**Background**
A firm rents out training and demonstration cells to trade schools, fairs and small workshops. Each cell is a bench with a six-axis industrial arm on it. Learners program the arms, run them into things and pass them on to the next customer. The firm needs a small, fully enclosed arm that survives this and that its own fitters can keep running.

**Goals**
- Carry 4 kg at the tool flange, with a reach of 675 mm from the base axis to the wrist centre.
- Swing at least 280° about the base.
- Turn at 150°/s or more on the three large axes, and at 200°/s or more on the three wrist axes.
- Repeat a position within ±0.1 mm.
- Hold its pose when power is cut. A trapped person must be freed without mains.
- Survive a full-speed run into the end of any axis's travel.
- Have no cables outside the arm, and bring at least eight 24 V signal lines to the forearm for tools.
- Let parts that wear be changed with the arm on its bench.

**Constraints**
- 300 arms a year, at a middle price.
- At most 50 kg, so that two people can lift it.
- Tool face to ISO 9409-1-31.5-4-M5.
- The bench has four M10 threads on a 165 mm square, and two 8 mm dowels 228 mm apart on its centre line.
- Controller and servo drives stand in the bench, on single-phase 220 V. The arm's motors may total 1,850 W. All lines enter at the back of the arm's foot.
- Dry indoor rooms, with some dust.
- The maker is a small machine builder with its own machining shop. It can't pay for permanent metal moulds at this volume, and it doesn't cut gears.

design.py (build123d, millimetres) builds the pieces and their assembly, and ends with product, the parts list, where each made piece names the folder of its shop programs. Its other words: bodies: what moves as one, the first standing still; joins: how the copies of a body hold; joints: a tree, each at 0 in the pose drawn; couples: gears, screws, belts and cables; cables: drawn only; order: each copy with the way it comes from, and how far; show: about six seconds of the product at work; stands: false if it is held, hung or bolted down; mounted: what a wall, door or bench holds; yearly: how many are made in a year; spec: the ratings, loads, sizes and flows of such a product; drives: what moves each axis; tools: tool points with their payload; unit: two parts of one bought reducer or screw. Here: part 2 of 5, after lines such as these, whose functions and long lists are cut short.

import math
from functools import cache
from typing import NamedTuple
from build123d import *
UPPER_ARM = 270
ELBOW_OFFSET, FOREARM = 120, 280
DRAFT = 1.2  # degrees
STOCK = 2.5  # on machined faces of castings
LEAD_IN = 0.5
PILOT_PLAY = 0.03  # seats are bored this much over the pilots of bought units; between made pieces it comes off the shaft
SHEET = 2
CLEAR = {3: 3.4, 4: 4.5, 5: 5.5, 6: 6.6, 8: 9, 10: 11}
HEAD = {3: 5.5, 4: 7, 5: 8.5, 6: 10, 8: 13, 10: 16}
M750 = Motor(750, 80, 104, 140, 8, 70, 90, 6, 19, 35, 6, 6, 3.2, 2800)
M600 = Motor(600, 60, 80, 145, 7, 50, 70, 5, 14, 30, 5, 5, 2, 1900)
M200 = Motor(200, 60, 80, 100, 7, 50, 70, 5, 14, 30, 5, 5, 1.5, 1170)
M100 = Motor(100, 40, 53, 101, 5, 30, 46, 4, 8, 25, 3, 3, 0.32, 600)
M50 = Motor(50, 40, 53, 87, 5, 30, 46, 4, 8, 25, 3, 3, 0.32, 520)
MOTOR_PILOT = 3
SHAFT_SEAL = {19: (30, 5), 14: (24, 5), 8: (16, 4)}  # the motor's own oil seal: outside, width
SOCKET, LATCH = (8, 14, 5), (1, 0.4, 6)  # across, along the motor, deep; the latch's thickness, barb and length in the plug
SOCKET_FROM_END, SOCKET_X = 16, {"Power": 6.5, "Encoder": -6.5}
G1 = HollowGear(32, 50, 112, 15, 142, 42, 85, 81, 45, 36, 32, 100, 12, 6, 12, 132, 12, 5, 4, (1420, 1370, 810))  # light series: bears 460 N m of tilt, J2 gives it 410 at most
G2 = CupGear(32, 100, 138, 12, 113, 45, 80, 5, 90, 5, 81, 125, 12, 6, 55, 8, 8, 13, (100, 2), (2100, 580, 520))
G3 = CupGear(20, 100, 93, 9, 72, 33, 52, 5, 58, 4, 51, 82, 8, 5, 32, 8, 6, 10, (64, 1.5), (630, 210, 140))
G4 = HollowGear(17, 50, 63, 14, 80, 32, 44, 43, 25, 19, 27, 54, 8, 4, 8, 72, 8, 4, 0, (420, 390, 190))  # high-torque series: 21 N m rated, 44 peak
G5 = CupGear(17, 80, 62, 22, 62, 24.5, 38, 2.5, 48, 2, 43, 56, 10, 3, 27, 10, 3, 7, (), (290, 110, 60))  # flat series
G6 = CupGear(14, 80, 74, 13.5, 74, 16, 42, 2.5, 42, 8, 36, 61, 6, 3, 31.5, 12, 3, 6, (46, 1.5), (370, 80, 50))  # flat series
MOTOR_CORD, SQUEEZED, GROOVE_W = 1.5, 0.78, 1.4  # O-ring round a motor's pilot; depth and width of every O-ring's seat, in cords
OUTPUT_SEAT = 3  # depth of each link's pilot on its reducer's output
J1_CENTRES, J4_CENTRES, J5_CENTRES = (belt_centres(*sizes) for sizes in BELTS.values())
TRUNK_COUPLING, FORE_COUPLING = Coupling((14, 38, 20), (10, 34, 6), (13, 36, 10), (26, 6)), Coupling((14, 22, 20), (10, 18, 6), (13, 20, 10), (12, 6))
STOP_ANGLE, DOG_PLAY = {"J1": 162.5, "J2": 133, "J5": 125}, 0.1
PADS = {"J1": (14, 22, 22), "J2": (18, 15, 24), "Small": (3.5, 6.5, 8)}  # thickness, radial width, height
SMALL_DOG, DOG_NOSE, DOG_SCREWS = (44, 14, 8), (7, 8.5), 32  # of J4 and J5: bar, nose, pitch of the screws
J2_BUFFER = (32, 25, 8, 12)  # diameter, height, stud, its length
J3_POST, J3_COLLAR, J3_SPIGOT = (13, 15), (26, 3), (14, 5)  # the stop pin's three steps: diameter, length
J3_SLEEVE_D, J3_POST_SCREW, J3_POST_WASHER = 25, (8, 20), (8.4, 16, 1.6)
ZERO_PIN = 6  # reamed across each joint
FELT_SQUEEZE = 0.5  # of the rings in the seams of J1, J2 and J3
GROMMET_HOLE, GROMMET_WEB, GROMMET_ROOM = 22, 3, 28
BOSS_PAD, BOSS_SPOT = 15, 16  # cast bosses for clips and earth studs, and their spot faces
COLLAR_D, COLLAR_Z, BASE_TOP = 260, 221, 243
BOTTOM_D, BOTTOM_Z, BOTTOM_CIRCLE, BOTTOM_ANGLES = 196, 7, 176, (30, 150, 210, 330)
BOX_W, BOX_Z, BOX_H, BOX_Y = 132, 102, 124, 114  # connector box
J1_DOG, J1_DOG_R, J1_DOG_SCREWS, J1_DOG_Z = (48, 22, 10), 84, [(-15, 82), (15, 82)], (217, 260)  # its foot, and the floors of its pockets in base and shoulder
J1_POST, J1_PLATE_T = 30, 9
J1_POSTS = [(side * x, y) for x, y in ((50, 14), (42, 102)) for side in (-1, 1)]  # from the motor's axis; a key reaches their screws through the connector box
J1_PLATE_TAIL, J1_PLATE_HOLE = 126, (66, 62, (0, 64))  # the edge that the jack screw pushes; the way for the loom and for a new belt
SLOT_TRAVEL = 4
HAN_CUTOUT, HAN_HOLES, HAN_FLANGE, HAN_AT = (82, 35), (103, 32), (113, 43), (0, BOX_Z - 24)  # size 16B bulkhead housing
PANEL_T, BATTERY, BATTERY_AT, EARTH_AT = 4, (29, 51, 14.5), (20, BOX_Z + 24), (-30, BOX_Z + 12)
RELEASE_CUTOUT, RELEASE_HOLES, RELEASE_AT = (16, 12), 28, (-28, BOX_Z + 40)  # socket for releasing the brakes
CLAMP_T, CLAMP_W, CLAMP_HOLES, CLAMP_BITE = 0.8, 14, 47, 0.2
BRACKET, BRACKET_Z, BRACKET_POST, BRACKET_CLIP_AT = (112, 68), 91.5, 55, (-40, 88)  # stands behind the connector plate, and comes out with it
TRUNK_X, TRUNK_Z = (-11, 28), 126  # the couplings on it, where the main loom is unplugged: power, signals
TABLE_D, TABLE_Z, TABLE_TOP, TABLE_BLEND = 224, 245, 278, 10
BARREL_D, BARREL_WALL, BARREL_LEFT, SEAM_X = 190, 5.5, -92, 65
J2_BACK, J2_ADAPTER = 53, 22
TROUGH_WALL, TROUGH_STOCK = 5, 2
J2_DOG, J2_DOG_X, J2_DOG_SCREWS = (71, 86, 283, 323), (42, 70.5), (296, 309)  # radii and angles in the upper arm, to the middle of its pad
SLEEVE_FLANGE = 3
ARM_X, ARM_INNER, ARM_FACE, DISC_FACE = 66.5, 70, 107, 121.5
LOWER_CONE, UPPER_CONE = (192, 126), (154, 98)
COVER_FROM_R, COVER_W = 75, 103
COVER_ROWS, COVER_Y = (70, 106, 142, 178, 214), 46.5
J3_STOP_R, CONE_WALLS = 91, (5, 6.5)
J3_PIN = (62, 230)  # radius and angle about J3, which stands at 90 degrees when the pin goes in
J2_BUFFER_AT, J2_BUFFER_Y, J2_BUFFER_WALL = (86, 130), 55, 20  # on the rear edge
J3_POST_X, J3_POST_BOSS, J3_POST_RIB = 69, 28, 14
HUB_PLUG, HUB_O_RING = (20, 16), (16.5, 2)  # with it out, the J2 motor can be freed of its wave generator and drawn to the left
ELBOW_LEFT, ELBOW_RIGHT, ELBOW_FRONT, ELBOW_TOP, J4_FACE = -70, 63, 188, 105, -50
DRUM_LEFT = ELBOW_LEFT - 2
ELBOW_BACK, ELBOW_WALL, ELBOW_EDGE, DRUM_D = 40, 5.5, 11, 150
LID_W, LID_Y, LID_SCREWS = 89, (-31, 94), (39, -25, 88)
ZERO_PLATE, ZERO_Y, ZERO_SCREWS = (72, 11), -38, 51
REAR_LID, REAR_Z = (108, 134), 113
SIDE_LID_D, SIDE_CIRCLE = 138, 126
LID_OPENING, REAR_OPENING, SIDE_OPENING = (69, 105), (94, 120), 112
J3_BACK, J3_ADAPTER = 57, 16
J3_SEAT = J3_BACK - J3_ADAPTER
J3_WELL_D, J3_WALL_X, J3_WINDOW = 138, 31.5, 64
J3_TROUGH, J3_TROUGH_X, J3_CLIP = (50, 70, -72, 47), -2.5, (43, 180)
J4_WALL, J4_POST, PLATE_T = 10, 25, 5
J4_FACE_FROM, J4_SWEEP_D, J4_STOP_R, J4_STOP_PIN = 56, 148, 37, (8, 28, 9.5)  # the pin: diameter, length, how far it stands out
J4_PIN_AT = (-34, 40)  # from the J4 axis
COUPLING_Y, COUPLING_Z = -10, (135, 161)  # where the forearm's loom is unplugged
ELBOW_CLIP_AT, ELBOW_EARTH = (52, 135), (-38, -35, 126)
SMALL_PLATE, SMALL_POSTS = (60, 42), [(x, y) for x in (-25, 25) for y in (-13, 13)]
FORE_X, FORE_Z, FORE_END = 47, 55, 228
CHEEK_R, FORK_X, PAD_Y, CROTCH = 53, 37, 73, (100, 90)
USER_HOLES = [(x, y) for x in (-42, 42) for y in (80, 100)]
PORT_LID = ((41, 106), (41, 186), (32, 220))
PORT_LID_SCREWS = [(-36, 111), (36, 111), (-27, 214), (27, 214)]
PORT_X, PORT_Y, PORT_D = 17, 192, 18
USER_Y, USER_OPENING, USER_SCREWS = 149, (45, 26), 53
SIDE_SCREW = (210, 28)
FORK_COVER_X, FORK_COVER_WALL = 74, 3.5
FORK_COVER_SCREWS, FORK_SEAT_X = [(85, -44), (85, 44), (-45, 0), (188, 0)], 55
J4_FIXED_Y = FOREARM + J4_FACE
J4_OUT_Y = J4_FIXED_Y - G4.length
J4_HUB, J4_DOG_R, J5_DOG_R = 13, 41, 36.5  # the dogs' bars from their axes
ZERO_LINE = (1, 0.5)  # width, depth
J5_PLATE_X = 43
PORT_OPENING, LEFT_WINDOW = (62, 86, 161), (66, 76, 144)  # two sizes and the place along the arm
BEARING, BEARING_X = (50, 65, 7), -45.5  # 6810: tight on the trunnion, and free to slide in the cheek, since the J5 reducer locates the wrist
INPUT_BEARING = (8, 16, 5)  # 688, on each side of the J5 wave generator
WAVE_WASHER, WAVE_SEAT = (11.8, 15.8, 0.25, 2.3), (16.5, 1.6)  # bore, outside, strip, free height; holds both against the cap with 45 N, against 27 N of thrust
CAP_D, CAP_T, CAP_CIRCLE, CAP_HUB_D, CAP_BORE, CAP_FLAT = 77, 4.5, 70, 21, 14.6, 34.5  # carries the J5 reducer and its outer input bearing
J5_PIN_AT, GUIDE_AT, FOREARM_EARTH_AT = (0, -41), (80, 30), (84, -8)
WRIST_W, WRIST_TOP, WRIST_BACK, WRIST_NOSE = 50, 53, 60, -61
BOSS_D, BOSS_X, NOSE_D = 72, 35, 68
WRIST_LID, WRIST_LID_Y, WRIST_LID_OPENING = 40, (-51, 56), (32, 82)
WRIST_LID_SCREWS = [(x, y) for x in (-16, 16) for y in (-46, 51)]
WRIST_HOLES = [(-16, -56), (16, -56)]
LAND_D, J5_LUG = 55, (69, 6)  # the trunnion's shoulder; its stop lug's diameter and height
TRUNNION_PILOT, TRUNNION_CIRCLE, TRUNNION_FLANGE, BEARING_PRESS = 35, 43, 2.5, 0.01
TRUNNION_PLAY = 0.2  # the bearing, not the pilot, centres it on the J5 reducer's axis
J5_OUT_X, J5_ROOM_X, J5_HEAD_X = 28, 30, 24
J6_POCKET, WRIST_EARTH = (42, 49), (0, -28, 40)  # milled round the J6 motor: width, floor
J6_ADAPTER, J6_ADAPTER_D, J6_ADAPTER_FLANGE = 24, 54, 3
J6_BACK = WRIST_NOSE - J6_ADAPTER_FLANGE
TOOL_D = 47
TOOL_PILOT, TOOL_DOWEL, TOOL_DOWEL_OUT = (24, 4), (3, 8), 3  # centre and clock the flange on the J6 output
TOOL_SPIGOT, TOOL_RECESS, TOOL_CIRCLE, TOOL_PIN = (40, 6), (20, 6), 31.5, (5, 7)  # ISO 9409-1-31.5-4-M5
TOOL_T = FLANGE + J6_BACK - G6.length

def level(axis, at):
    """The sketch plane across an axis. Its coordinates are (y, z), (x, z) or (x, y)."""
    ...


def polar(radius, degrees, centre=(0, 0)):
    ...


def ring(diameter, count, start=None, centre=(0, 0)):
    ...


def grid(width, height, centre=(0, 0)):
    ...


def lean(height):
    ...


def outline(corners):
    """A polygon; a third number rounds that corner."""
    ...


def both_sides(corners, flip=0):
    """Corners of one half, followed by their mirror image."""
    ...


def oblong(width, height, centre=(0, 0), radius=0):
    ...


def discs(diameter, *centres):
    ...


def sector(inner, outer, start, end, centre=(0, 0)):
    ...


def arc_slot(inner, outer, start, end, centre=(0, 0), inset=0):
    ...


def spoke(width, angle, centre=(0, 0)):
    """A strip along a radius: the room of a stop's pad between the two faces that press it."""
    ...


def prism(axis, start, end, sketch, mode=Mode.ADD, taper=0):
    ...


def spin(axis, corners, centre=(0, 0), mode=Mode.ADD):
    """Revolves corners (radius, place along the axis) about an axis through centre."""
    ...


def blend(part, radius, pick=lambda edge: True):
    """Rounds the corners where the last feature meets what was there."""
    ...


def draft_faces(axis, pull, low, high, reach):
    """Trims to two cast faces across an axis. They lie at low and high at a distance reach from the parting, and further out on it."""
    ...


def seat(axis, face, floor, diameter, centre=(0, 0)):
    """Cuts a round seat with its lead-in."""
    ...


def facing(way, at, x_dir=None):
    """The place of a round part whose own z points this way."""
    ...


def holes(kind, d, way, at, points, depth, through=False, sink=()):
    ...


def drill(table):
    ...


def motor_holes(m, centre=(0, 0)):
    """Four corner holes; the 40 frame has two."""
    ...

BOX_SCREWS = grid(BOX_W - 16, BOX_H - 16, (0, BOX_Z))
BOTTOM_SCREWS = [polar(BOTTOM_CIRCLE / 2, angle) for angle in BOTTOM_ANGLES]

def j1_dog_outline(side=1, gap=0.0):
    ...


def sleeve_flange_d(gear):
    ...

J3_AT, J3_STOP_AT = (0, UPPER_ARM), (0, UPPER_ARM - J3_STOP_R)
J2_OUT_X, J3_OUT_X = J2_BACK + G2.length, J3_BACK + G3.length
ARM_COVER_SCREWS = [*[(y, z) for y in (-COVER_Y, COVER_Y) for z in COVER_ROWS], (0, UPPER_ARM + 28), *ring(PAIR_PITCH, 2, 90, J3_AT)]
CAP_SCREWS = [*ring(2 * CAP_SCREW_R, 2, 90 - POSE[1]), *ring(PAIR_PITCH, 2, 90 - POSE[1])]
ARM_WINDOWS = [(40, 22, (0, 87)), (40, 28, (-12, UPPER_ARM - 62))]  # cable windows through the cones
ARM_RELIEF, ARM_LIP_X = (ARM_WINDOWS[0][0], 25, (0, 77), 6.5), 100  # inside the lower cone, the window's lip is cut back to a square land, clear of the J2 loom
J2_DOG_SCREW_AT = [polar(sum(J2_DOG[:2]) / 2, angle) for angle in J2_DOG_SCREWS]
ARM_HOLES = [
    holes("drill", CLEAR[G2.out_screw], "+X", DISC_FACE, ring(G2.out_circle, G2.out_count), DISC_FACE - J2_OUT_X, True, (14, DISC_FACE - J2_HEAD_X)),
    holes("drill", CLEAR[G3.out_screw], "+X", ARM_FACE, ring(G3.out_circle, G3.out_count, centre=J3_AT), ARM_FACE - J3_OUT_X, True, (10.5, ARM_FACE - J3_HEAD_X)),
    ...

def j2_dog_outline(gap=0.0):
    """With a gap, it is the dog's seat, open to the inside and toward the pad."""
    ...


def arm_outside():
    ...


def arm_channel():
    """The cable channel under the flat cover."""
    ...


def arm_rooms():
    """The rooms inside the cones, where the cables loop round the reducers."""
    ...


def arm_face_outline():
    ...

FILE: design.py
def make_upper_arm():
    with BuildPart() as part:
        add(arm_outside())
        add([arm_channel(), *arm_rooms()], mode=Mode.SUBTRACT)
        # inner side: rims, the pilots on the two reducers, the relief behind the lower cable window
        prism("X", ARM_X, ARM_X - 5, oblong(200, 480, (0, 130)), Mode.SUBTRACT)
        for centre, gear, out_x in (((0, 0), G2, J2_OUT_X), (J3_AT, G3, J3_OUT_X)):
            prism("X", out_x - OUTPUT_SEAT, ARM_X, discs(gear.out + 14, centre), Mode.SUBTRACT)
            seat("X", out_x - OUTPUT_SEAT, out_x, gear.out + PILOT_PLAY, centre)
        prism("X", J2_DOG_X[1], ARM_X, j2_dog_outline(DOG_PLAY), Mode.SUBTRACT)
        prism("X", J3_POST_X, ARM_X, discs(J3_POST_BOSS, J3_STOP_AT), Mode.SUBTRACT)
        seat("X", J3_POST_X, J3_POST_X + J3_SPIGOT[1] + 0.5, J3_SPIGOT[0], J3_STOP_AT)
        prism("X", ARM_LIP_X, ARM_INNER, oblong(*ARM_RELIEF), Mode.SUBTRACT)
        # outer side: faces of cover and cap, cable windows, the way to the J2 shaft screw
        prism("X", DISC_FACE, DISC_FACE + 5, discs(LOWER_CONE[1] + 10), Mode.SUBTRACT)
        prism("X", ARM_FACE, ARM_FACE + 5, arm_face_outline(), Mode.SUBTRACT)
        for window in ARM_WINDOWS:
            prism("X", ARM_INNER + 5, ARM_FACE, oblong(*window, 7), Mode.SUBTRACT)
        seat("X", DISC_FACE, J2_OUT_X, HUB_PLUG[0])
        prism("Y", J2_BUFFER_Y, J2_BUFFER_Y + 5, oblong(60, J2_BUFFER[0] + 8, J2_BUFFER_AT), Mode.SUBTRACT)  # rear edge: the J2 buffer's seat
        drill(ARM_HOLES)
    return part.part


# ---------------------------------------------------------------- elbow
J4_AT = (0, ELBOW_OFFSET)
J4_MOTOR_AT = (0, ELBOW_OFFSET - J4_CENTRES)
J4_POST_AT = [(x, z + J4_MOTOR_AT[1]) for x, z in SMALL_POSTS]
J4_INNER = J4_FACE + J4_WALL
J3_FLOOR = J3_SEAT + STOCK + 1
J3_CLIP_AT, J4_STOP_AT = polar(*J3_CLIP), (0, ELBOW_OFFSET + J4_STOP_R)
J4_STOP_END = J4_FACE + J4_STOP_PIN[1] - J4_STOP_PIN[2]
LID_SCREW_AT = [(x, y) for x in (-LID_SCREWS[0], LID_SCREWS[0]) for y in LID_SCREWS[1:]]
ZERO_SCREW_AT = ring(ZERO_SCREWS, 2, 0, (0, ZERO_Y))
REAR_SCREW_AT = grid(REAR_LID[0] - 11, REAR_LID[1] - 11, (0, REAR_Z))
COUPLING_SCREW_AT = [p for z in COUPLING_Z for p in ring(FORE_COUPLING.screws[0], 2, 90, (COUPLING_Y + FORE_COUPLING.screws[1], z))]
ELBOW_HOLES = [
    holes("tap", G3.screw, "+X", J3_SEAT, ring(G3.circle, G3.count), J3_SEAT - J3_WALL_X, True),
    holes("tap", 4, "+X", J3_SEAT, [J3_CLIP_AT], J3_SEAT - J3_WALL_X, True),
    holes("ream", ZERO_PIN, "+X", SEAM_X, [polar(*J3_PIN)], 10),
    holes("tap", 4, "-X", DRUM_LEFT, ring(SIDE_CIRCLE, 6), 10, True),
    holes("drill", CLEAR[3], "-X", ELBOW_LEFT, COUPLING_SCREW_AT, ELBOW_WALL, True),
    holes("drill", CLEAR[4], "-X", ELBOW_LEFT, [ELBOW_CLIP_AT], ELBOW_WALL, True),
    holes("drill", CLEAR[G4.screw], "-Y", J4_FACE, ring(G4.circle, G4.count, centre=J4_AT), J4_WALL, True),
    holes("tap", 3, "-Y", J4_FACE, J4_POST_AT, J4_WALL, True),
    holes("ream", J4_STOP_PIN[0], "-Y", J4_FACE, [J4_STOP_AT], J4_STOP_END - J4_FACE, True),
    holes("ream", ZERO_PIN, "-Y", J4_FACE, [(J4_PIN_AT[0], J4_PIN_AT[1] + ELBOW_OFFSET)], 7),
    holes("tap", 4, "-Y", J4_FACE, [ELBOW_EARTH[::2]], ELBOW_EARTH[1] - J4_FACE, True),
    holes("spot", BOSS_SPOT, "+Y", ELBOW_EARTH[1] + STOCK, [ELBOW_EARTH[::2]], STOCK),
    holes("spot", 12, "+Y", J4_INNER + STOCK, J4_POST_AT, STOCK),
    holes("tap", 4, "+Y", ELBOW_TOP, REAR_SCREW_AT, 8),
    holes("tap", 4, "+Z", ELBOW_FRONT - SHEET, LID_SCREW_AT, 8, True),
    holes("tap", 3, "+Z", ELBOW_FRONT, ZERO_SCREW_AT, 6),
]


def elbow_lid_outline(gap=0.0):
    return oblong(LID_W + 2 * gap, LID_Y[1] - LID_Y[0] + 2 * gap, (0, sum(LID_Y) / 2), 5.5 + gap)


def j4_face_outline():
    return oblong(160, 150, (0, J4_FACE_FROM + 75)) + discs(J4_SWEEP_D, J4_AT)


@cache
def elbow_outside():
    front, top, face, r = ELBOW_FRONT + STOCK + 0.5, ELBOW_TOP + STOCK + 0.5, J4_FACE - STOCK - 0.5, DRUM_D / 2
    side = outline([(face, 20), (face, front), (top, front), (top, ELBOW_BACK, 8), (66, 4), (0, 4)])
    with BuildPart() as part:
        prism("X", 0, ELBOW_RIGHT, side, taper=DRAFT)
        prism("X", 0, ELBOW_LEFT, side, taper=DRAFT)
        ends = part.faces().filter_by(Plane.YZ).edges()
        fillet(ends.group_by(Axis.Z)[-1], ELBOW_EDGE)
        ends = part.faces().filter_by(Plane.YZ).edges()
        fillet([e for e in ends if e.center().Y > 70], 6)
        spin("X", [(0, DRUM_LEFT - STOCK), (r - 0.5, DRUM_LEFT - STOCK), (r + 1.2, 0), (r - 0.3, SEAM_X + STOCK), (0, SEAM_X + STOCK)])
        lug = outline([(-r + 8, -14), (-J3_STOP_R - 6, -8, 3), (-J3_STOP_R - 6, 5, 3), (-r + 8, 16)])  # meets the J3 buffer
        prism("X", 0, ELBOW_RIGHT - 1, lug, taper=DRAFT)
        prism("X", 0, -8, lug, taper=DRAFT)
    return part.part


@cache
def elbow_room():
    left, right, r = ELBOW_LEFT + ELBOW_WALL, ELBOW_RIGHT - ELBOW_WALL, DRUM_D / 2 - ELBOW_WALL
    front, top, face = ELBOW_FRONT - 10, ELBOW_TOP - 9, J4_INNER + STOCK
    with BuildPart() as part:
        prism("X", left, right, outline([(face, 20), (face, front, 4), (top, front, 4), (top, ELBOW_BACK + 2, 6), (58, 6), (0, 6)]))
        fillet(part.faces().filter_by(Plane.YZ).edges(), 3)
        prism("X", DRUM_LEFT + 10, J3_WALL_X, discs(2 * r) - outline([(face, 46), (-75, 28), (-75, 80), (face, 80)]))
        prism("X", J3_WALL_X, SEAM_X, discs(DRUM_D), Mode.SUBTRACT)  # the cup round the J3 reducer
        prism("X", J3_WALL_X, J3_FLOOR, oblong(J3_WINDOW - 2 * STOCK, J3_WINDOW - 2 * STOCK, radius=8))
        spin("X", [(0, J3_FLOOR), (J3_WELL_D / 2, J3_FLOOR, 3), (J3_WELL_D / 2, SEAM_X + 8), (0, SEAM_X + 8)])
        prism("X", J3_FLOOR, SEAM_X + STOCK, Rot(0, 0, J3_PIN[1]) * oblong(30, 14, (J3_PIN[0] + 8, 0), 6), Mode.SUBTRACT)  # boss of the zero pin
        inner, outer, start, end = J3_TROUGH
        prism("X", J3_TROUGH_X - TROUGH_WALL, J3_WALL_X, sector(inner - TROUGH_WALL, outer + TROUGH_WALL, start, end - 3), Mode.SUBTRACT)
        prism("X", J3_TROUGH_X + TROUGH_STOCK, SEAM_X, arc_slot(*J3_TROUGH, inset=TROUGH_STOCK))
        prism("Y", face, J4_STOP_END, oblong(20, 30, (0, J4_STOP_AT[1] + 9), 6), Mode.SUBTRACT)  # bosses of the J4 stop pin and the earth stud
        prism("Y", face, ELBOW_EARTH[1] + STOCK, discs(BOSS_PAD, ELBOW_EARTH[::2]), Mode.SUBTRACT)
        prism("X", left - 3, DRUM_LEFT + 10, discs(SIDE_CIRCLE + 12), Mode.SUBTRACT)
        prism("X", DRUM_LEFT - 8, DRUM_LEFT + 12, discs(SIDE_OPENING))
        prism("Z", front - 5, ELBOW_FRONT + 8, oblong(*LID_OPENING, (0, sum(LID_Y) / 2), 8))
        prism("Y", top - 5, ELBOW_TOP + 8, oblong(*REAR_OPENING, (0, REAR_Z), 14))
        prism("Y", top - 6, top + 1, discs(16, *REAR_SCREW_AT) - oblong(*REAR_OPENING, (0, REAR_Z), 14), Mode.SUBTRACT)
        prism("Y", face + 1, J4_FACE - 8, discs(G4.pilot - 2 * STOCK, J4_AT))
    return part.part


def make_elbow():
    with BuildPart() as part:
        add(elbow_outside())
        add(elbow_room(), mode=Mode.SUBTRACT)
        # J3: both rims, the adapter's seat, the motor's window and the loom's trough
        prism("X", SEAM_X, SEAM_X + 5, discs(DRUM_D + 4), Mode.SUBTRACT)
        prism("X", DRUM_LEFT, DRUM_LEFT - 5, discs(DRUM_D + 4), Mode.SUBTRACT)
        seat("X", J3_FLOOR, J3_SEAT, G3.flange)
        prism("X", J3_WALL_X, J3_SEAT, oblong(J3_WINDOW, J3_WINDOW, radius=10), Mode.SUBTRACT)
        prism("X", J3_TROUGH_X, SEAM_X, arc_slot(*J3_TROUGH), Mode.SUBTRACT)
        # J4: the face, the pilot and the seat of the screws
        prism("Y", J4_FACE, J4_FACE - 20, j4_face_outline(), Mode.SUBTRACT)
        prism("Y", J4_INNER, J4_INNER + 5, discs(G4.fixed - 1.5, J4_AT), Mode.SUBTRACT)
        seat("Y", J4_FACE, J4_INNER, G4.pilot + PILOT_PLAY, J4_AT)
        # faces of the lids
        prism("Y", ELBOW_TOP, ELBOW_TOP + 5, oblong(150, 200, (0, REAR_Z)), Mode.SUBTRACT)
        prism("Z", ELBOW_FRONT, ELBOW_FRONT + 5, oblong(150, 200, (0, 30)), Mode.SUBTRACT)
        prism("Z", ELBOW_FRONT - SHEET, ELBOW_FRONT, elbow_lid_outline(0.6), Mode.SUBTRACT)
        drill(ELBOW_HOLES)
    return part.part


# ---------------------------------------------------------------- forearm
J5_MOTOR_AT = (J5_CENTRES, 0)
J5_PLATE_SCREWS = [(y + J5_CENTRES, z) for z, y in SMALL_POSTS]
J5_WINDOW = (M100.frame + 3 + SLOT_TRAVEL, M100.frame + 3)
J4_WELL_D = G4.out + 4
J4_DOG_Y = J4_FIXED_Y - J4_STOP_PIN[2]
J4_DOG_SCREWS, J5_DOG_SCREWS = ring(DOG_SCREWS, 2, 0, (0, -J4_DOG_R - SMALL_DOG[1] / 2)), ring(DOG_SCREWS, 2, 90, (J5_DOG_R + SMALL_DOG[1] / 2, 0))
FOREARM_HOLES = [
    holes("tap", G4.out_screw, "+Y", J4_OUT_Y, ring(G4.out_circle, G4.out_count), 9),
    holes("tap", 4, "+Y", J4_DOG_Y, J4_DOG_SCREWS, 10),
    holes("ream", ZERO_PIN, "+Y", FORE_END, [J4_PIN_AT], FORE_END - J4_OUT_Y + J4_HUB, True),
    holes("tap", 3, "+X", FORE_X, ring(CAP_CIRCLE, 6), FORE_X - FORK_X, True),
    holes("tap", 3, "+X", J5_PLATE_X, J5_PLATE_SCREWS, J5_PLATE_X - FORK_X, True),
    holes("tap", 4, "+X", FORE_X, FORK_COVER_SCREWS[:3], FORE_X - FORK_X, True),
    holes("tap", 4, "+X", FORE_X, FORK_COVER_SCREWS[3:], 7),
    holes("tap", 4, "+X", FORE_X, [SIDE_SCREW], 7),
    holes("tap", 4, "-X", -FORE_X, FORK_COVER_SCREWS[:3], FORE_X - FORK_X, True),
    holes("tap", 4, "-X", -FORE_X, FORK_COVER_SCREWS[3:], 7),
    holes("tap", 4, "-X", -FORE_X, [*J5_DOG_SCREWS, GUIDE_AT, FOREARM_EARTH_AT], FORE_X - FORK_X, True),
    holes("ream", ZERO_PIN, "-X", -FORE_X, [J5_PIN_AT], FORE_X - FORK_X, True),
    holes("tap", 4, "+Z", FORE_Z - SHEET, PORT_LID_SCREWS, 7),
    holes("tap", 4, "+Z", FORE_Z, [p for p in USER_HOLES if p[1] > PAD_Y + 20], 6),
    holes("tap", 3, "+Z", FORE_Z, [p for p in USER_HOLES if p[1] < PAD_Y + 20], 4),
]


def port_lid_outline(gap=0.0):
    (x0, y0), (x1, y1), (x2, y2) = PORT_LID
    return outline(both_sides([(x0 + gap, y0 - gap, 5 + gap), (x1 + gap, y1, 60), (x2 + gap, y2 + gap, 5 + gap)]))


def j5_plate_recess():
    return oblong(SMALL_PLATE[1] + 2 * SLOT_TRAVEL + 2, SMALL_PLATE[0] + 2, J5_MOTOR_AT, 4.5)


@cache
def forearm_outside():
    x, end = FORE_X + STOCK, FORE_END + STOCK
    with BuildPart() as gap:
        prism("Y", -70, 110, outline(both_sides(both_sides([(FORK_X + lean(60), -60), (FORK_X, 0)], 1))))
        prism("X", -50, 50, outline(both_sides([(-70, 60), (CROTCH[0] + 2, 60), (CROTCH[1] + 1, 30, 25), (CROTCH[1], 0)], 1)), Mode.INTERSECT)
    with BuildPart() as part:
        prism("Y", -60, 240, outline(both_sides(both_sides([(x - 0.6, -FORE_Z, 3), (x + 0.6, 0)], 1))))
        side = outline(both_sides([(0, CHEEK_R), (PAD_Y - 1, CHEEK_R), (PAD_Y, FORE_Z + 1), (end - 0.6, FORE_Z + 1), (end + 0.6, 0)], 1)) + discs(2 * CHEEK_R)
        prism("X", -60, 60, side, Mode.INTERSECT)
        add(gap.part, mode=Mode.SUBTRACT)
    return part.part


@cache
def forearm_room():
    hub, roof, floor = J4_OUT_Y - J4_HUB, FORE_Z - 7, -FORE_Z + 5.5
    with BuildPart() as part:
        prism("X", -FORE_X + 5.5, FORK_X, outline([(CROTCH[1] + 7, -28, 20), (CROTCH[0] + 5, floor, 4), (hub, floor, 4), (hub, roof, 4), (CROTCH[0] + 5, roof, 4), (CROTCH[1] + 7, 28, 20)]))
        fillet(part.faces().filter_by(Plane.YZ).edges(), 3)
        prism("Z", roof - 8, roof + 1, discs(14, *PORT_LID_SCREWS[:2]), Mode.SUBTRACT)
        prism("X", -FORE_X, -FORK_X + 2, discs(14, FORK_COVER_SCREWS[3]), Mode.SUBTRACT)
        prism("Z", FORE_Z - 9, FORE_Z + 8, oblong(*PORT_OPENING[:2], (0, PORT_OPENING[2]), 9))
        prism("X", -FORE_X - 8, 0, oblong(*LEFT_WINDOW[:2], (LEFT_WINDOW[2], 0), 10))
        prism("X", 0, FORE_X + 8, oblong(J5_WINDOW[0] - 2 * STOCK, J5_WINDOW[1] - 2 * STOCK, J5_MOTOR_AT, 6))
    return part.part


@cache
def forearm_well():
    with BuildPart() as part:
        prism("Y", J4_OUT_Y + OUTPUT_SEAT + STOCK, FORE_END + 8, discs(G4.out - 2 * STOCK))
    return part.part


def make_forearm():
    with BuildPart() as part:
        add(forearm_outside())
        add([forearm_room(), forearm_well()], mode=Mode.SUBTRACT)
        # J4 end: the well, the dog's slot, the pilot on the reducer's ring, the seats of sleeve and grommet
        prism("Y", FORE_END, FORE_END + 5, oblong(120, 130), Mode.SUBTRACT)
        prism("Y", J4_OUT_Y + OUTPUT_SEAT, FORE_END, discs(J4_WELL_D), Mode.SUBTRACT)
        prism("Y", J4_DOG_Y, FORE_END, oblong(SMALL_DOG[0] + 2 * DOG_PLAY, 40, (0, -J4_DOG_R)), Mode.SUBTRACT)
        seat("Y", J4_OUT_Y + OUTPUT_SEAT, J4_OUT_Y, G4.out + PILOT_PLAY)
        seat("Y", J4_OUT_Y, J4_OUT_Y - SLEEVE_FLANGE - 0.1, sleeve_flange_d(G4) + 0.2)
        prism("Y", J4_OUT_Y, J4_OUT_Y - J4_HUB + GROMMET_WEB, discs(GROMMET_ROOM), Mode.SUBTRACT)
        prism("Y", J4_OUT_Y, J4_OUT_Y - J4_HUB - 1, discs(GROMMET_HOLE), Mode.SUBTRACT)
        # sides: the covers' faces, the J5 bores, the motor's window
        for side in (1, -1):
            prism("X", side * FORE_X, side * (FORE_X + 5), oblong(320, 130, (90, 0)), Mode.SUBTRACT)
        seat("X", FORE_X, FORK_X - 1, G5.body + PILOT_PLAY)
        seat("X", -FORE_X, -FORK_X + 1, BEARING[1] + PILOT_PLAY)
        prism("X", J5_PLATE_X, FORE_X, j5_plate_recess(), Mode.SUBTRACT)
        prism("X", FORK_X - 1, FORE_X, oblong(*J5_WINDOW, J5_MOTOR_AT, 5), Mode.SUBTRACT)
        prism("Z", FORE_Z - SHEET, FORE_Z, port_lid_outline(0.8), Mode.SUBTRACT)
        prism("Z", FORE_Z - ZERO_LINE[1], FORE_Z, oblong(ZERO_LINE[0], 20, (0, FORE_END)), Mode.SUBTRACT)  # faces the zero plate's line
        drill(FOREARM_HOLES)
    return part.part


FORK_COVER_HOLES = [holes("drill", CLEAR[4], "+X", FORK_COVER_X, FORK_COVER_SCREWS, FORK_COVER_X - FORE_X, True, (8, FORK_COVER_X - FORK_SEAT_X))]


def fork_cover_outline(x, inset):
    """The cover's sides slope in from the cheek to its flat."""
    t = (x - FORE_X) / (FORK_COVER_X - FORE_X)
    r, top, corner = CHEEK_R - 1.5 - 15 * t - inset, 200 - 22 * t - inset, 15 - 9 * t
    with BuildSketch() as sketch:
        with BuildLine():
            FilletPolyline((0, r), (top - corner, r), (top, r - 1.8 * corner), (top, 1.8 * corner - r), (top - corner, -r), (0, -r), radius=6)
            ThreePointArc((0, -r), (-r, 0), (0, r))
        make_face()
    return level("X", x) * sketch.sketch


@cache
def fork_cover_outside():
    with BuildPart() as part:
        loft([fork_cover_outline(x, 0) for x in (FORE_X - STOCK, FORK_COVER_X)], ruled=True)
        fillet(part.edges().group_by(Axis.X)[-1], 3)
    return part.part


@cache
def fork_cover_room():
    with BuildPart() as part:
        loft([fork_cover_outline(x, 1.25 * FORK_COVER_WALL) for x in (FORE_X - STOCK, FORK_COVER_X - FORK_COVER_WALL)], ruled=True)
        fillet(part.edges().group_by(Axis.X)[-1], 2)
        prism("X", FORK_COVER_X, FORE_X - STOCK, discs(15, *FORK_COVER_SCREWS), Mode.SUBTRACT, taper=2)
    return part.part


def make_fork_cover():
    with BuildPart() as part:
        add(fork_cover_outside())
        add(fork_cover_room(), mode=Mode.SUBTRACT)
        prism("X", FORE_X, FORE_X - 5, oblong(320, 130, (90, 0)), Mode.SUBTRACT)
        drill(FORK_COVER_HOLES)
    return part.part


# ---------------------------------------------------------------- wrist
J6_MOTOR_Y = J6_BACK + J6_ADAPTER
J6_BORE_END = J6_MOTOR_Y + M50.flange + M50.screw + 1
WRIST_HOLE_TABLE = [
    holes("spot", WAVE_SEAT[0], "+X", J5_OUT_X, [(0, 0)], WAVE_SEAT[1]),
    holes("drill", CLEAR[G5.out_screw], "+X", J5_OUT_X, ring(G5.out_circle, G5.out_count), J5_OUT_X - J5_HEAD_X, True),
    holes("tap", 3, "-X", -BOSS_X, ring(TRUNNION_CIRCLE, 4), 8),
    holes("ream", ZERO_PIN, "-X", -BOSS_X, [J5_PIN_AT], BOSS_X - WRIST_W / 2 + 2, True),
    holes("spot", BOSS_SPOT, "+Z", WRIST_EARTH[2] + STOCK, [WRIST_EARTH[:2]], STOCK),
    holes("tap", 4, "+Z", WRIST_EARTH[2], [WRIST_EARTH[:2]], 7),
    holes("tap", G6.screw, "-Y", WRIST_NOSE, ring(G6.circle, G6.count, 0), 8),
    holes("tap", 3, "+Z", WRIST_TOP, WRIST_LID_SCREWS, 7),
    holes("tap", 3, "+Z", WRIST_TOP, WRIST_HOLES, 6),
]


@cache
def wrist_outside():
    w, top, nose, x = WRIST_W / 2, WRIST_TOP + STOCK, WRIST_NOSE - STOCK, BOSS_X + STOCK
    with BuildPart() as boss:
        prism("X", -x - 5, x + 5, discs(BOSS_D))
        draft_faces("X", "Z", -x, x, BOSS_D / 2 + 1)
    with BuildPart() as snout:
        spin("Y", [(0, nose - 5), (NOSE_D / 2, nose - 5), (NOSE_D / 2, -28, 6), (w - 4, -16), (0, -16)])
        draft_faces("Y", "Z", nose - 0.1, 0, NOSE_D / 2 + 1)
    with BuildPart() as part:
        plan = oblong(WRIST_W + 1.2, WRIST_BACK - nose + 1, (0, (WRIST_BACK + nose + 1) / 2), 8)
        prism("Z", 0, top, plan, taper=DRAFT)
        prism("Z", 0, -w - 0.5, plan, taper=DRAFT)
        fillet(part.edges().group_by(Axis.Z)[0], 4)
        fillet(part.edges().group_by(Axis.Z)[-1], 6)
        for round_part in (boss.part, snout.part):
            add(round_part)
            blend(part, 2, lambda edge: edge.center().Y > nose + 5)
        prism("Z", -w, J5_PIN_AT[1] - 7, oblong(x - w, 15, (-(x + w) / 2, 0), 2), taper=DRAFT)  # ear for the zero pin
    return part.part


@cache
def wrist_room():
    w = J6_POCKET[0] / 2 - 1.5
    with BuildPart() as part:
        prism("X", -w, w, outline([(J6_MOTOR_Y, -w), (WRIST_BACK - 5, -w, 3), (WRIST_BACK - 5, 36), (45, 42), (45, WRIST_TOP - 5), (J6_MOTOR_Y, WRIST_TOP - 5)]))
        fillet(part.faces().filter_by(Plane.YZ).edges(), 2)
        prism("Z", 40, WRIST_TOP + 8, oblong(*WRIST_LID_OPENING, (0, 3), 6))
        prism("Z", J6_ADAPTER_D / 2 - 1, WRIST_EARTH[2] + STOCK, oblong(BOSS_PAD, 30, (0, WRIST_EARTH[1] - 15 + BOSS_PAD / 2), BOSS_PAD / 2 - 0.1), Mode.SUBTRACT)
        prism("Y", J6_MOTOR_Y + 5, WRIST_NOSE - 8, discs(M50.frame - 2))
        prism("X", 0, -BOSS_X - 9, discs(TRUNNION_PILOT - 2 * STOCK))
        prism("X", 0, -28.5, oblong(22, 28, (-1, 15), 6))  # cable way from the trunnion to the plugs
    return part.part


def j6_pocket_outline():
    return oblong(J6_POCKET[0], J6_POCKET[0], radius=10.5)


def make_wrist_housing():
    with BuildPart() as part:
        add(wrist_outside())
        add(wrist_room(), mode=Mode.SUBTRACT)
        # right: room for the J5 reducer and the pilot on its output; left: the trunnion's seat
        prism("X", BOSS_X, BOSS_X + 6, discs(BOSS_D + 4), Mode.SUBTRACT)
        prism("X", BOSS_X, J5_ROOM_X, discs(G5.body + 2), Mode.SUBTRACT)
        seat("X", J5_ROOM_X, J5_OUT_X, G5.out + PILOT_PLAY)
        prism("X", -BOSS_X, -BOSS_X - 6, oblong(BOSS_D + 4, 110), Mode.SUBTRACT)
        seat("X", -BOSS_X, -19, TRUNNION_PILOT)
        prism("X", J5_HEAD_X, 15, discs(G5.out_circle + 7), Mode.SUBTRACT)
        # nose, the motor's pocket and the lid
        prism("Y", WRIST_NOSE, WRIST_NOSE - 6, oblong(90, 130), Mode.SUBTRACT)
        seat("Y", WRIST_NOSE, J6_BORE_END, J6_ADAPTER_D)
        prism("Y", J6_BORE_END, J6_POCKET[1], j6_pocket_outline(), Mode.SUBTRACT)
        prism("Z", WRIST_TOP, WRIST_TOP + 5, oblong(70, 150), Mode.SUBTRACT)
        drill(WRIST_HOLE_TABLE)
    return part.part


# ---------------------------------------------------------------- sheet pieces
def sheet(sketch, thickness=SHEET):
    with BuildPart() as part:
        extrude(sketch, thickness)
    return part.part


def arm_cover_outline():
    with BuildSketch() as sketch:
        add(outline(both_sides([(COVER_W / 2, 0), (COVER_W / 2, COVER_ROWS[-1] + 12, 200), (UPPER_CONE[1] / 2 - 2, UPPER_ARM)])))
        add(discs(UPPER_CONE[1] - 4, J3_AT))
        add(discs(2 * COVER_FROM_R), mode=Mode.SUBTRACT)
        fillet(sketch.vertices().group_by(Axis.Y)[0], 1)
    return sketch.sketch


def make_arm_cover():
    return sheet(arm_cover_outline() - discs(CLEAR[3], *ARM_COVER_SCREWS))


def make_hub_cap():
    return sheet(discs(LOWER_CONE[1] - 3) - discs(CLEAR[3], *CAP_SCREWS))


def make_elbow_lid():
    return sheet(elbow_lid_outline() - discs(CLEAR[4], *LID_SCREW_AT))


def make_rear_lid():
    return sheet(oblong(*REAR_LID, (0, REAR_Z), 5.5) - discs(CLEAR[4], *REAR_SCREW_AT))


def make_side_lid():
    return sheet(discs(SIDE_LID_D) - discs(CLEAR[4], *ring(SIDE_CIRCLE, 6)))


ZERO_MARK = ((0, ZERO_Y + 3), (0, J4_FACE + 0.5))


def zero_plate_outline():
    w, h = ZERO_PLATE[0] / 2, ZERO_PLATE[1] / 2
    return outline(both_sides([(8, J4_FACE - 0.5, 1), (8, ZERO_Y - h, 1), (w, ZERO_Y - h, 2), (w, ZERO_Y + h, 2)])) - discs(CLEAR[3], *ZERO_SCREW_AT)

def make_zero_plate():
    with BuildPart() as part:
        extrude(zero_plate_outline(), SHEET)
        with BuildSketch(Plane.XY.offset(SHEET)):  # faces the forearm's line when J4 is at zero
            with Locations((0, (ZERO_MARK[0][1] + ZERO_MARK[1][1]) / 2)):
                SlotCenterToCenter(ZERO_MARK[0][1] - ZERO_MARK[1][1], 0.2, rotation=90)
        extrude(amount=-0.3, mode=Mode.SUBTRACT)
    return part.part


PORTS = [(-PORT_X, PORT_Y), (PORT_X, PORT_Y)]
USER_SCREW_AT = ring(USER_SCREWS, 2, 0, (0, USER_Y))


def make_port_lid():
    openings = oblong(*USER_OPENING, (0, USER_Y), 2) + discs(PORT_D, *PORTS)
    return sheet(port_lid_outline() - openings - discs(CLEAR[4], *PORT_LID_SCREWS) - discs(CLEAR[3], *USER_SCREW_AT))


def make_wrist_lid():
    return sheet(oblong(WRIST_LID + 2, WRIST_LID_Y[1] - WRIST_LID_Y[0], (0, sum(WRIST_LID_Y) / 2), 3) - discs(CLEAR[3], *WRIST_LID_SCREWS))


def make_bottom_plate():
    return sheet(discs(BOTTOM_D - 2) - discs(CLEAR[4], *BOTTOM_SCREWS))


HAN_SCREWS = grid(*HAN_HOLES, HAN_AT)
BATTERY_SCREWS, RELEASE_SCREWS = ring(CLAMP_HOLES, 2, 0, BATTERY_AT), ring(RELEASE_HOLES, 2, 0, RELEASE_AT)
PANEL_HOLES = [holes("tap", 4, "+Z", PANEL_T, [EARTH_AT], PANEL_T, True), holes("tap", 3, "+Z", PANEL_T, BATTERY_SCREWS + RELEASE_SCREWS, PANEL_T, True)]


def panel_outline():
    return oblong(BOX_W - 3, BOX_H - 3, (0, BOX_Z), 7) - oblong(*HAN_CUTOUT, HAN_AT, 2) - oblong(*RELEASE_CUTOUT, RELEASE_AT, 2) - discs(CLEAR[4], *BOX_SCREWS, *HAN_SCREWS)


def make_connector_plate():
    with BuildPart() as part:
        extrude(panel_outline(), PANEL_T)
        drill(PANEL_HOLES)
    return part.part


CLAMP_HALF, CLAMP_H, CLAMP_END, CLAMP_R = BATTERY[0] / 2 - CLAMP_BITE, BATTERY[2], CLAMP_HOLES / 2 + 5, 0.8


def make_saddle_clamp():  # holds the battery
    w, h, t, r = CLAMP_HALF, CLAMP_H, CLAMP_T, CLAMP_R
    under, over = [(-CLAMP_END, 0), (-w, 0, r + t), (-w, h, r)], [(CLAMP_END, t), (w + t, t, r), (w + t, h + t, r + t)]
    with BuildPart() as part:
        prism("Y", -CLAMP_W / 2, CLAMP_W / 2, outline(both_sides(under) + both_sides(over)))
        prism("Z", 0, t, discs(CLEAR[3], *ring(CLAMP_HOLES, 2, 0)), Mode.SUBTRACT)
    return part.part


BRACKET_Y = BOX_Y - BRACKET_POST - SHEET
TRUNK_SCREW_AT = [p for x in TRUNK_X for p in ring(TRUNK_COUPLING.screws[0], 2, 0, (x, TRUNK_Z - TRUNK_COUPLING.screws[1]))]


def make_harness_bracket():  # carries the main loom's couplings and its first clip
    return sheet(oblong(*BRACKET, (0, BRACKET_Z), 3) - discs(CLEAR[4], *HAN_SCREWS, BRACKET_CLIP_AT) - discs(CLEAR[3], *TRUNK_SCREW_AT))


FELTS = {"J1": (TABLE_D - 2, TABLE_D - 14, TABLE_Z - BASE_TOP), "J2": (BARREL_D, BARREL_D - 9, ARM_X - SEAM_X), "J3": (DRUM_D - 1, DRUM_D - 10, ARM_X - SEAM_X)}


def make_felt_ring(axis):
    """Glued to one link, and greased where the other runs on it."""
    outside, bore, gap = FELTS[axis]
    return sheet(discs(outside) - discs(bore), gap + FELT_SQUEEZE)


# ---------------------------------------------------------------- turned and milled pieces
def adapter_holes(gear, motor, length, flange):
    return [holes("tap", motor.screw, "-Z", -length, motor_holes(motor), 1.5 * motor.screw + 2),
            holes("drill", CLEAR[gear.screw], "+Z", 0, ring(gear.circle, gear.count, 0 if gear is G6 else None), flange, True)]


def adapter_profile(gear, motor, length, flange, boss):
    """Outside and bore of a motor adapter, from the reducer's face at z = 0 back to the motor."""
    play = PILOT_PLAY if gear.flange < 100 else 0.1
    c, r, small, pilot, bore, depth = LEAD_IN, (gear.flange - play) / 2, (boss - play) / 2, (gear.pilot + PILOT_PLAY) / 2, (motor.pilot + PILOT_PLAY) / 2, gear.pilot_h + 0.5
    step = [(r, -flange), (small, -flange)] if flange < length else []
    outside = [(r - c, 0), (r, -c), *step, (small, c - length), (small - c, -length)]
    seal_r, seal_z = bore + GROOVE_W * MOTOR_CORD, SQUEEZED * MOTOR_CORD - length
    return outside, [(pilot + c, 0), (pilot, -c), (pilot, -depth), (bore, -depth), (bore, seal_z + 0.3), (bore + 0.3, seal_z), (seal_r, seal_z), (seal_r, -length)]


J2_ADAPTER_SIZES = (G2, M750, J2_ADAPTER, J2_ADAPTER, G2.flange)
J3_ADAPTER_SIZES = (G3, M200, J3_ADAPTER, J3_ADAPTER, G3.flange)
J6_ADAPTER_SIZES = (G6, M50, J6_ADAPTER, J6_ADAPTER_FLANGE, J6_ADAPTER_D)


def adapter(sizes):
    outside, bore = adapter_profile(*sizes)
    with BuildPart() as part:
        spin("Z", outside + bore[::-1])
        drill(adapter_holes(*sizes[:4]))
    return part.part


def make_j2_adapter():
    return adapter(J2_ADAPTER_SIZES)


def make_j3_adapter():
    return adapter(J3_ADAPTER_SIZES)


def make_j6_adapter():
    return adapter(J6_ADAPTER_SIZES)


def sleeve_profile(gear, length, outside, inside):
    r, bore, flange = outside / 2, inside / 2, sleeve_flange_d(gear) / 2
    return [(r - 0.5, -length), (r, 0.5 - length), (r, 0), (flange, 0), (flange, SLEEVE_FLANGE)], [(bore + 0.5, -length), (bore, 0.5 - length), (bore, SLEEVE_FLANGE - 1.5), (bore + 1.5, SLEEVE_FLANGE)]


J1_SLEEVE, J4_SLEEVE = (G1, 84, 34, 30), (G4, 66, 18, 15)


def sleeve(sizes):
    outside, bore = sleeve_profile(*sizes)
    with BuildPart() as part:
        spin("Z", outside + bore[::-1])
    return part.part


def make_j1_sleeve():
    return sleeve(J1_SLEEVE)


def make_j4_sleeve():
    return sleeve(J4_SLEEVE)


TRUNNION_SHOULDER, SPACER_L = J5_LUG[1] + TRUNNION_FLANGE, -BOSS_X - BEARING_X - BEARING[2]
TRUNNION_SEAT = TRUNNION_SHOULDER + BEARING[2] + SPACER_L
TRUNNION_L = TRUNNION_SEAT + 4
TRUNNION_HOLES = [holes("drill", CLEAR[3], "-Z", J5_LUG[1], ring(TRUNNION_CIRCLE, 4), TRUNNION_SEAT - J5_LUG[1], True)]
PADDED_NOSE = DOG_NOSE[0] + 2 * PADS["Small"][0]


def trunnion_profile():
    c, pilot, race, lug, top = LEAD_IN, (TRUNNION_PILOT - TRUNNION_PLAY) / 2, (BEARING[0] + BEARING_PRESS) / 2, J5_LUG[0] / 2, J5_LUG[1]
    bore, web = GROMMET_ROOM / 2, GROMMET_HOLE / 2
    outside = [(pilot - c, TRUNNION_L), (pilot, TRUNNION_L - c), (pilot, TRUNNION_SEAT), (race - c, TRUNNION_SEAT), (race, TRUNNION_SEAT - c), (race, TRUNNION_SHOULDER),
               (LAND_D / 2, TRUNNION_SHOULDER), (LAND_D / 2, top - c), (lug, top - c), (lug, 0)]
    return outside, [(bore + 1, TRUNNION_L), (bore, TRUNNION_L - 1), (bore, top + GROMMET_WEB), (web, top + GROMMET_WEB), (web, top), (bore, top), (bore, 0)]


def make_trunnion():
    outside, bore = trunnion_profile()
    start, end = STOP_ANGLE["J5"], 360 - STOP_ANGLE["J5"]
    lug = sector(5, J5_LUG[0], start, end) - spoke(PADDED_NOSE, start) - spoke(PADDED_NOSE, end)
    with BuildPart() as part:
        spin("Z", outside + bore[::-1])
        prism("Z", 0, J5_LUG[1], discs(J5_LUG[0] + 2) - lug, Mode.SUBTRACT)
        drill(TRUNNION_HOLES)
    return part.part


def spacer_profile():
    bore, length = BEARING[0] / 2 + 0.1, SPACER_L - 0.1
    return [(LAND_D / 2, length), (LAND_D / 2, 0)], [(bore + 0.3, length), (bore, length - 0.3), (bore, 0.3), (bore + 0.3, 0)]


def make_bearing_spacer():
    outside, bore = spacer_profile()
    with BuildPart() as part:
        spin("Z", outside + bore[::-1])
    return part.part


CAP_SKIRT, CAP_FLOOR, CAP_SEAT = J5_OUT_X + G5.length - FORE_X, -G5.pilot_h - 0.5, -G5.pilot_h
CAP_HUB_TOP, CAP_ROOM, CAP_BEARING_SEAT = CAP_SEAT + INPUT_BEARING[2], G5.body + 0.5, INPUT_BEARING[1] + 0.01
CAP_HOLES = [holes("drill", CLEAR[3], "+Z", 0, ring(G5.circle, G5.count), CAP_T, True), holes("drill", CLEAR[3], "+Z", CAP_SKIRT, ring(CAP_CIRCLE, 6), CAP_SKIRT + CAP_T, True)]


def bearing_cap_outline():
    """The flat clears a boss of the fork cover."""
    return discs(CAP_D) - oblong(20, CAP_D, (-CAP_FLAT - 10, 0))


def make_bearing_cap():
    """z = 0 is the back of the J5 reducer."""
    with BuildPart() as part:
        prism("Z", -CAP_T, CAP_SKIRT, bearing_cap_outline())
        seat("Z", CAP_SKIRT, 0, CAP_ROOM)
        seat("Z", 0, CAP_FLOOR, G5.pilot + PILOT_PLAY)
        prism("Z", CAP_FLOOR, CAP_HUB_TOP, discs(CAP_HUB_D))
        seat("Z", CAP_HUB_TOP, CAP_SEAT, CAP_BEARING_SEAT)
        prism("Z", -CAP_T, 0, discs(CAP_BORE), Mode.SUBTRACT)
        drill(CAP_HOLES)
    return part.part


PLUG_GROOVE = (HUB_PLUG[0] - 2 * SQUEEZED * HUB_O_RING[1], GROOVE_W * HUB_O_RING[1], 3 - HUB_PLUG[1])  # diameter, width, inner flank
HUB_PLUG_HOLES = [holes("tap", 3, "+Z", 0, CAP_SCREWS[2:], 7)]


def hub_plug_profile():
    c, r = LEAD_IN, HUB_PLUG[0] / 2 - PILOT_PLAY
    return [(r - c, -HUB_PLUG[1]), (r, c - HUB_PLUG[1]), (r, 0)]


def make_hub_plug():
    root, width, flank = PLUG_GROOVE
    with BuildPart() as part:
        spin("Z", [(0, -HUB_PLUG[1]), *hub_plug_profile(), (0, 0)])
        prism("Z", flank, flank + width, discs(HUB_PLUG[0]) - discs(root), Mode.SUBTRACT)
        drill(HUB_PLUG_HOLES)
    return part.part


GUARD_WALL, GUARD_PLAY = 1.2, 0.3


def guard(g, length):
    """Covers a reducer's screw heads; the loom's loop runs on it. A bead of silicone holds it, and peels off for service."""
    skirt, sleeve, roof = (g.circle + HEAD[g.screw]) / 2 + GUARD_PLAY, g.body / 2 + GUARD_PLAY, g.flange_h + g.screw + GUARD_PLAY
    with BuildPart() as part:
        spin("Z", [(skirt, g.flange_h), (skirt + GUARD_WALL, g.flange_h), (skirt + GUARD_WALL, roof + GUARD_WALL, GUARD_WALL), (sleeve + GUARD_WALL, roof + GUARD_WALL, 3),
                   (sleeve + GUARD_WALL, length), (sleeve, length), (sleeve, roof, 1), (skirt, roof)])
    return part.part


def make_j2_guard():
    return guard(G2, DISC_FACE - 13 - J2_BACK)


def make_j3_guard():
    return guard(G3, ARM_FACE - 13 - J3_BACK)


J1_DOG_ANGLE, J1_DOG_H = (180 - STOP_ANGLE["J1"]) / 2, J1_DOG[2] + PADS["J1"][2]
J1_DOG_HOLES = [holes("tap", 8, "+Z", J1_DOG[2], J1_DOG_SCREWS, J1_DOG[2], True)]


def j1_dog_tooth():
    """Its faces lie half a pad inside two radii, so that two dogs press a pad evenly."""
    slope, inset = math.tan(math.radians(J1_DOG_ANGLE)), PADS["J1"][0] / 2 / math.cos(math.radians(J1_DOG_ANGLE))
    return outline(both_sides([(r * slope - inset, r) for r in (J1_DOG_R - J1_DOG[1] / 2, J1_DOG_R + J1_DOG[1] / 2)]))


def make_j1_dog():
    with BuildPart() as part:
        prism("Z", 0, J1_DOG[2], j1_dog_outline())
        prism("Z", J1_DOG[2], J1_DOG_H, j1_dog_tooth())
        drill(J1_DOG_HOLES)
    return part.part


J2_DOG_SINK = 8
J2_DOG_HOLES = [holes("drill", CLEAR[6], "-X", J2_DOG_X[0], J2_DOG_SCREW_AT, J2_DOG_X[1] - J2_DOG_X[0], True, (11, J2_DOG_SINK))]


def make_j2_dog():
    with BuildPart() as part:
        prism("X", *J2_DOG_X, j2_dog_outline())
        drill(J2_DOG_HOLES)
    return part.part


J3_POST_TOP = J3_COLLAR[1] + J3_POST[1]
J3_POST_HOLES = [holes("tap", J3_POST_SCREW[0], "-Z", -J3_SPIGOT[1], [(0, 0)], 14)]


def j3_post_profile():
    """From the collar's seat at z = 0: the post's side, and the spigot's."""
    c, post, collar, spigot, end = LEAD_IN, J3_POST[0] / 2, J3_COLLAR[0] / 2, (J3_SPIGOT[0] - PILOT_PLAY) / 2, -J3_SPIGOT[1]
    return [(post - c, J3_POST_TOP), (post, J3_POST_TOP - c), (post, J3_COLLAR[1]), (collar, J3_COLLAR[1])], [(spigot - c, end), (spigot, end + c), (spigot, 0), (collar, 0)]


def make_j3_stop_pin():
    post, spigot = j3_post_profile()
    with BuildPart() as part:
        spin("Z", [(0, J3_POST_TOP), *post, *spigot[::-1], (0, -J3_SPIGOT[1])])
        drill(J3_POST_HOLES)
    return part.part


SMALL_DOG_SINK = 4
SMALL_DOG_SCREWS = ring(DOG_SCREWS, 2, 0, (0, SMALL_DOG[1] / 2))
SMALL_DOG_HOLES = [holes("drill", CLEAR[4], "+Z", SMALL_DOG[2], SMALL_DOG_SCREWS, SMALL_DOG[2], True, (8, SMALL_DOG_SINK))]


def small_dog_outline():
    (length, width, _), (nose, reach) = SMALL_DOG, DOG_NOSE
    return outline(both_sides([(nose / 2, -reach), (nose / 2, 0, 2), (length / 2, 0), (length / 2, width)]))


def make_small_dog():
    with BuildPart() as part:
        prism("Z", 0, SMALL_DOG[2], small_dog_outline())
        drill(SMALL_DOG_HOLES)
    return part.part


TOOL_SCREWS = [polar(TOOL_CIRCLE / 2, a + b) for a in (90, 180, 270) for b in (-15, 15)]
TOOL_SCREW_SINK, TOOL_DOWEL_AT = 3.5, (-G6.out_circle / 2, 0)
TOOL_HOLES = [
    holes("tap", 5, "+Z", TOOL_T, ring(TOOL_CIRCLE, 4), TOOL_T, True),
    holes("ream", TOOL_PIN[0], "+Z", TOOL_T, [(TOOL_CIRCLE / 2, 0)], TOOL_T, True),
    holes("drill", CLEAR[3], "+Z", TOOL_T, TOOL_SCREWS, TOOL_T, True, (6, TOOL_SCREW_SINK)),
    holes("ream", TOOL_DOWEL[0], "-Z", 0, [TOOL_DOWEL_AT], TOOL_DOWEL_OUT + 0.5),
]


def tool_flange_profile():
    """Outside, the tool's recess and the pilot in the J6 output, which closes the reducer's grease room."""
    c, r, spigot, recess, pilot = LEAD_IN, TOOL_D / 2, TOOL_SPIGOT[0] / 2, TOOL_RECESS[0] / 2, (TOOL_PILOT[0] - PILOT_PLAY) / 2
    shoulder, floor, end = TOOL_T - TOOL_SPIGOT[1], TOOL_T - TOOL_RECESS[1], -TOOL_PILOT[1]
    outside = [(spigot - c, TOOL_T), (spigot, TOOL_T - c), (spigot, shoulder), (r - c, shoulder), (r, shoulder - c), (r, 0)]
    return outside, [(recess + c, TOOL_T), (recess, TOOL_T - c), (recess, floor), (0, floor)], [(pilot - c, end), (pilot, end + c), (pilot, 0)]


def make_tool_flange():
    outside, recess, pilot = tool_flange_profile()
    with BuildPart() as part:
        spin("Z", [*outside, *pilot[::-1], (0, -TOOL_PILOT[1]), *recess[::-1]])
        drill(TOOL_HOLES)
    return part.part


def j1_plate_outline():
    return outline(both_sides([(30, -31, 4), (58, 2, 6), (58, 26, 6), (50, 112, 6), (16, J1_PLATE_TAIL, 6)]))


def j1_plate_hole():
    return oblong(*J1_PLATE_HOLE, 12)


def small_plate_outline():
    return oblong(*SMALL_PLATE, radius=4)


J1_PLATE = (M600, J1_PLATE_T, J1_POSTS, 5)
SMALL_PLATE_SIZES = (M100, PLATE_T, SMALL_POSTS, 3)


def plate_holes(motor, thickness):
    return [holes("tap", motor.screw, "-Z", 0, ring(motor.circle, 4), thickness, True)]


def motor_plate(edge, motor, thickness, posts, screw):
    """The motor sits under z = 0; the slots tighten the belt along y."""
    with BuildPart() as part:
        extrude(edge, thickness)
        seat("Z", 0, thickness, motor.pilot + PILOT_PLAY)
        with BuildSketch():
            with Locations(*posts):
                SlotCenterToCenter(SLOT_TRAVEL, CLEAR[screw], rotation=90)
        extrude(amount=thickness, mode=Mode.SUBTRACT)
        drill(plate_holes(motor, thickness))
    return part.part


def make_j1_motor_plate():
    return motor_plate(j1_plate_outline() - j1_plate_hole(), *J1_PLATE)


def make_small_motor_plate():
    return motor_plate(small_plate_outline(), *SMALL_PLATE_SIZES)


# ---------------------------------------------------------------- bought pieces
RUN = 0.05  # play between the parts of a unit


def rotor_corners(m, gap):
    s, core, brake = m.shaft / 2 + min(gap, RUN), m.frame / 4 + gap, 0.3 * m.frame + gap
    marks = [(s, -12 + gap), (core, -12 + gap), (core, -m.length / 2 - gap), (s, -m.length / 2 - gap), (s, -0.6 * m.length + gap), (brake, -0.6 * m.length + gap), (brake, -0.6 * m.length - 3 - gap), (s, -0.6 * m.length - 3 - gap)]
    return [(0, m.reach), (s, m.reach), *marks, (s, -0.72 * m.length - RUN * bool(gap)), (0, -0.72 * m.length - RUN * bool(gap))]


def keyed(nose, key, play=0.0):
    """One cut corner tells a power plug from a signal plug."""
    w, h = math.copysign(nose[0] / 2 + play, key), nose[1] / 2 + play
    return outline([(-w, -h), (w, -h), (w, h - 3), (w - math.copysign(3, key), h), (-w, h)])


def latched_plug(body, nose, key):
    """It goes in along -z. Its end wall is the latch."""
    (arm, barb, free), end, tip = LATCH, -nose[1] / 2, -nose[2]
    with BuildPart() as part:
        prism("Z", 0, tip, keyed(nose, key))
        prism("Z", 0, body[2], oblong(body[0], body[1], (0, end + body[1] / 2), 0.8))
        prism("X", -2, 2, outline([(end, tip), (end - barb, tip + 1.5), (end, tip + 1.5)]))
        prism("Z", tip, free, oblong(body[0], 2 * barb, (0, end + arm + barb)), Mode.SUBTRACT)
    return part.part


def socket_room(nose, key):
    with BuildPart() as part:
        prism("Z", 0, -nose[2], keyed(nose, key, RUN))
        prism("Z", 1.5 - nose[2], -nose[2], oblong(5, 2 * LATCH[1] + 0.4, (0, -nose[1] / 2)))
    return part.part


def socket_place(m, kind):
    return facing("+Y", (SOCKET_X[kind], m.frame / 2, SOCKET_FROM_END - m.length), (-1, 0, 0))


@cache
def make_motor(m, sealed=False):
    """Case with stator, brake and encoder. The flange's face is z = 0, the sockets look to +y."""
    square, notch = oblong(m.frame, m.frame) & discs(m.corners), HEAD[m.screw] + 1.5
    notches = [Rot(0, 0, a) * oblong(30, notch, (m.circle / 2 - notch / 2 + 15, 0), notch / 2 - 0.1) for a in range(45, 360, 90)]
    with BuildPart() as part:
        prism("Z", 0, -m.flange, square - discs(CLEAR[m.screw], *motor_holes(m)))
        prism("Z", -m.flange, -m.length, square - notches)
        prism("Z", 0, MOTOR_PILOT, discs(m.pilot))
        spin("Z", rotor_corners(m, 0.4), mode=Mode.SUBTRACT)
        add([socket_place(m, kind) * socket_room(SOCKET, key) for kind, key in SOCKET_X.items()], mode=Mode.SUBTRACT)
        if sealed:
            prism("Z", MOTOR_PILOT, MOTOR_PILOT - SHAFT_SEAL[m.shaft][1], discs(SHAFT_SEAL[m.shaft][0]), Mode.SUBTRACT)
    return part.part
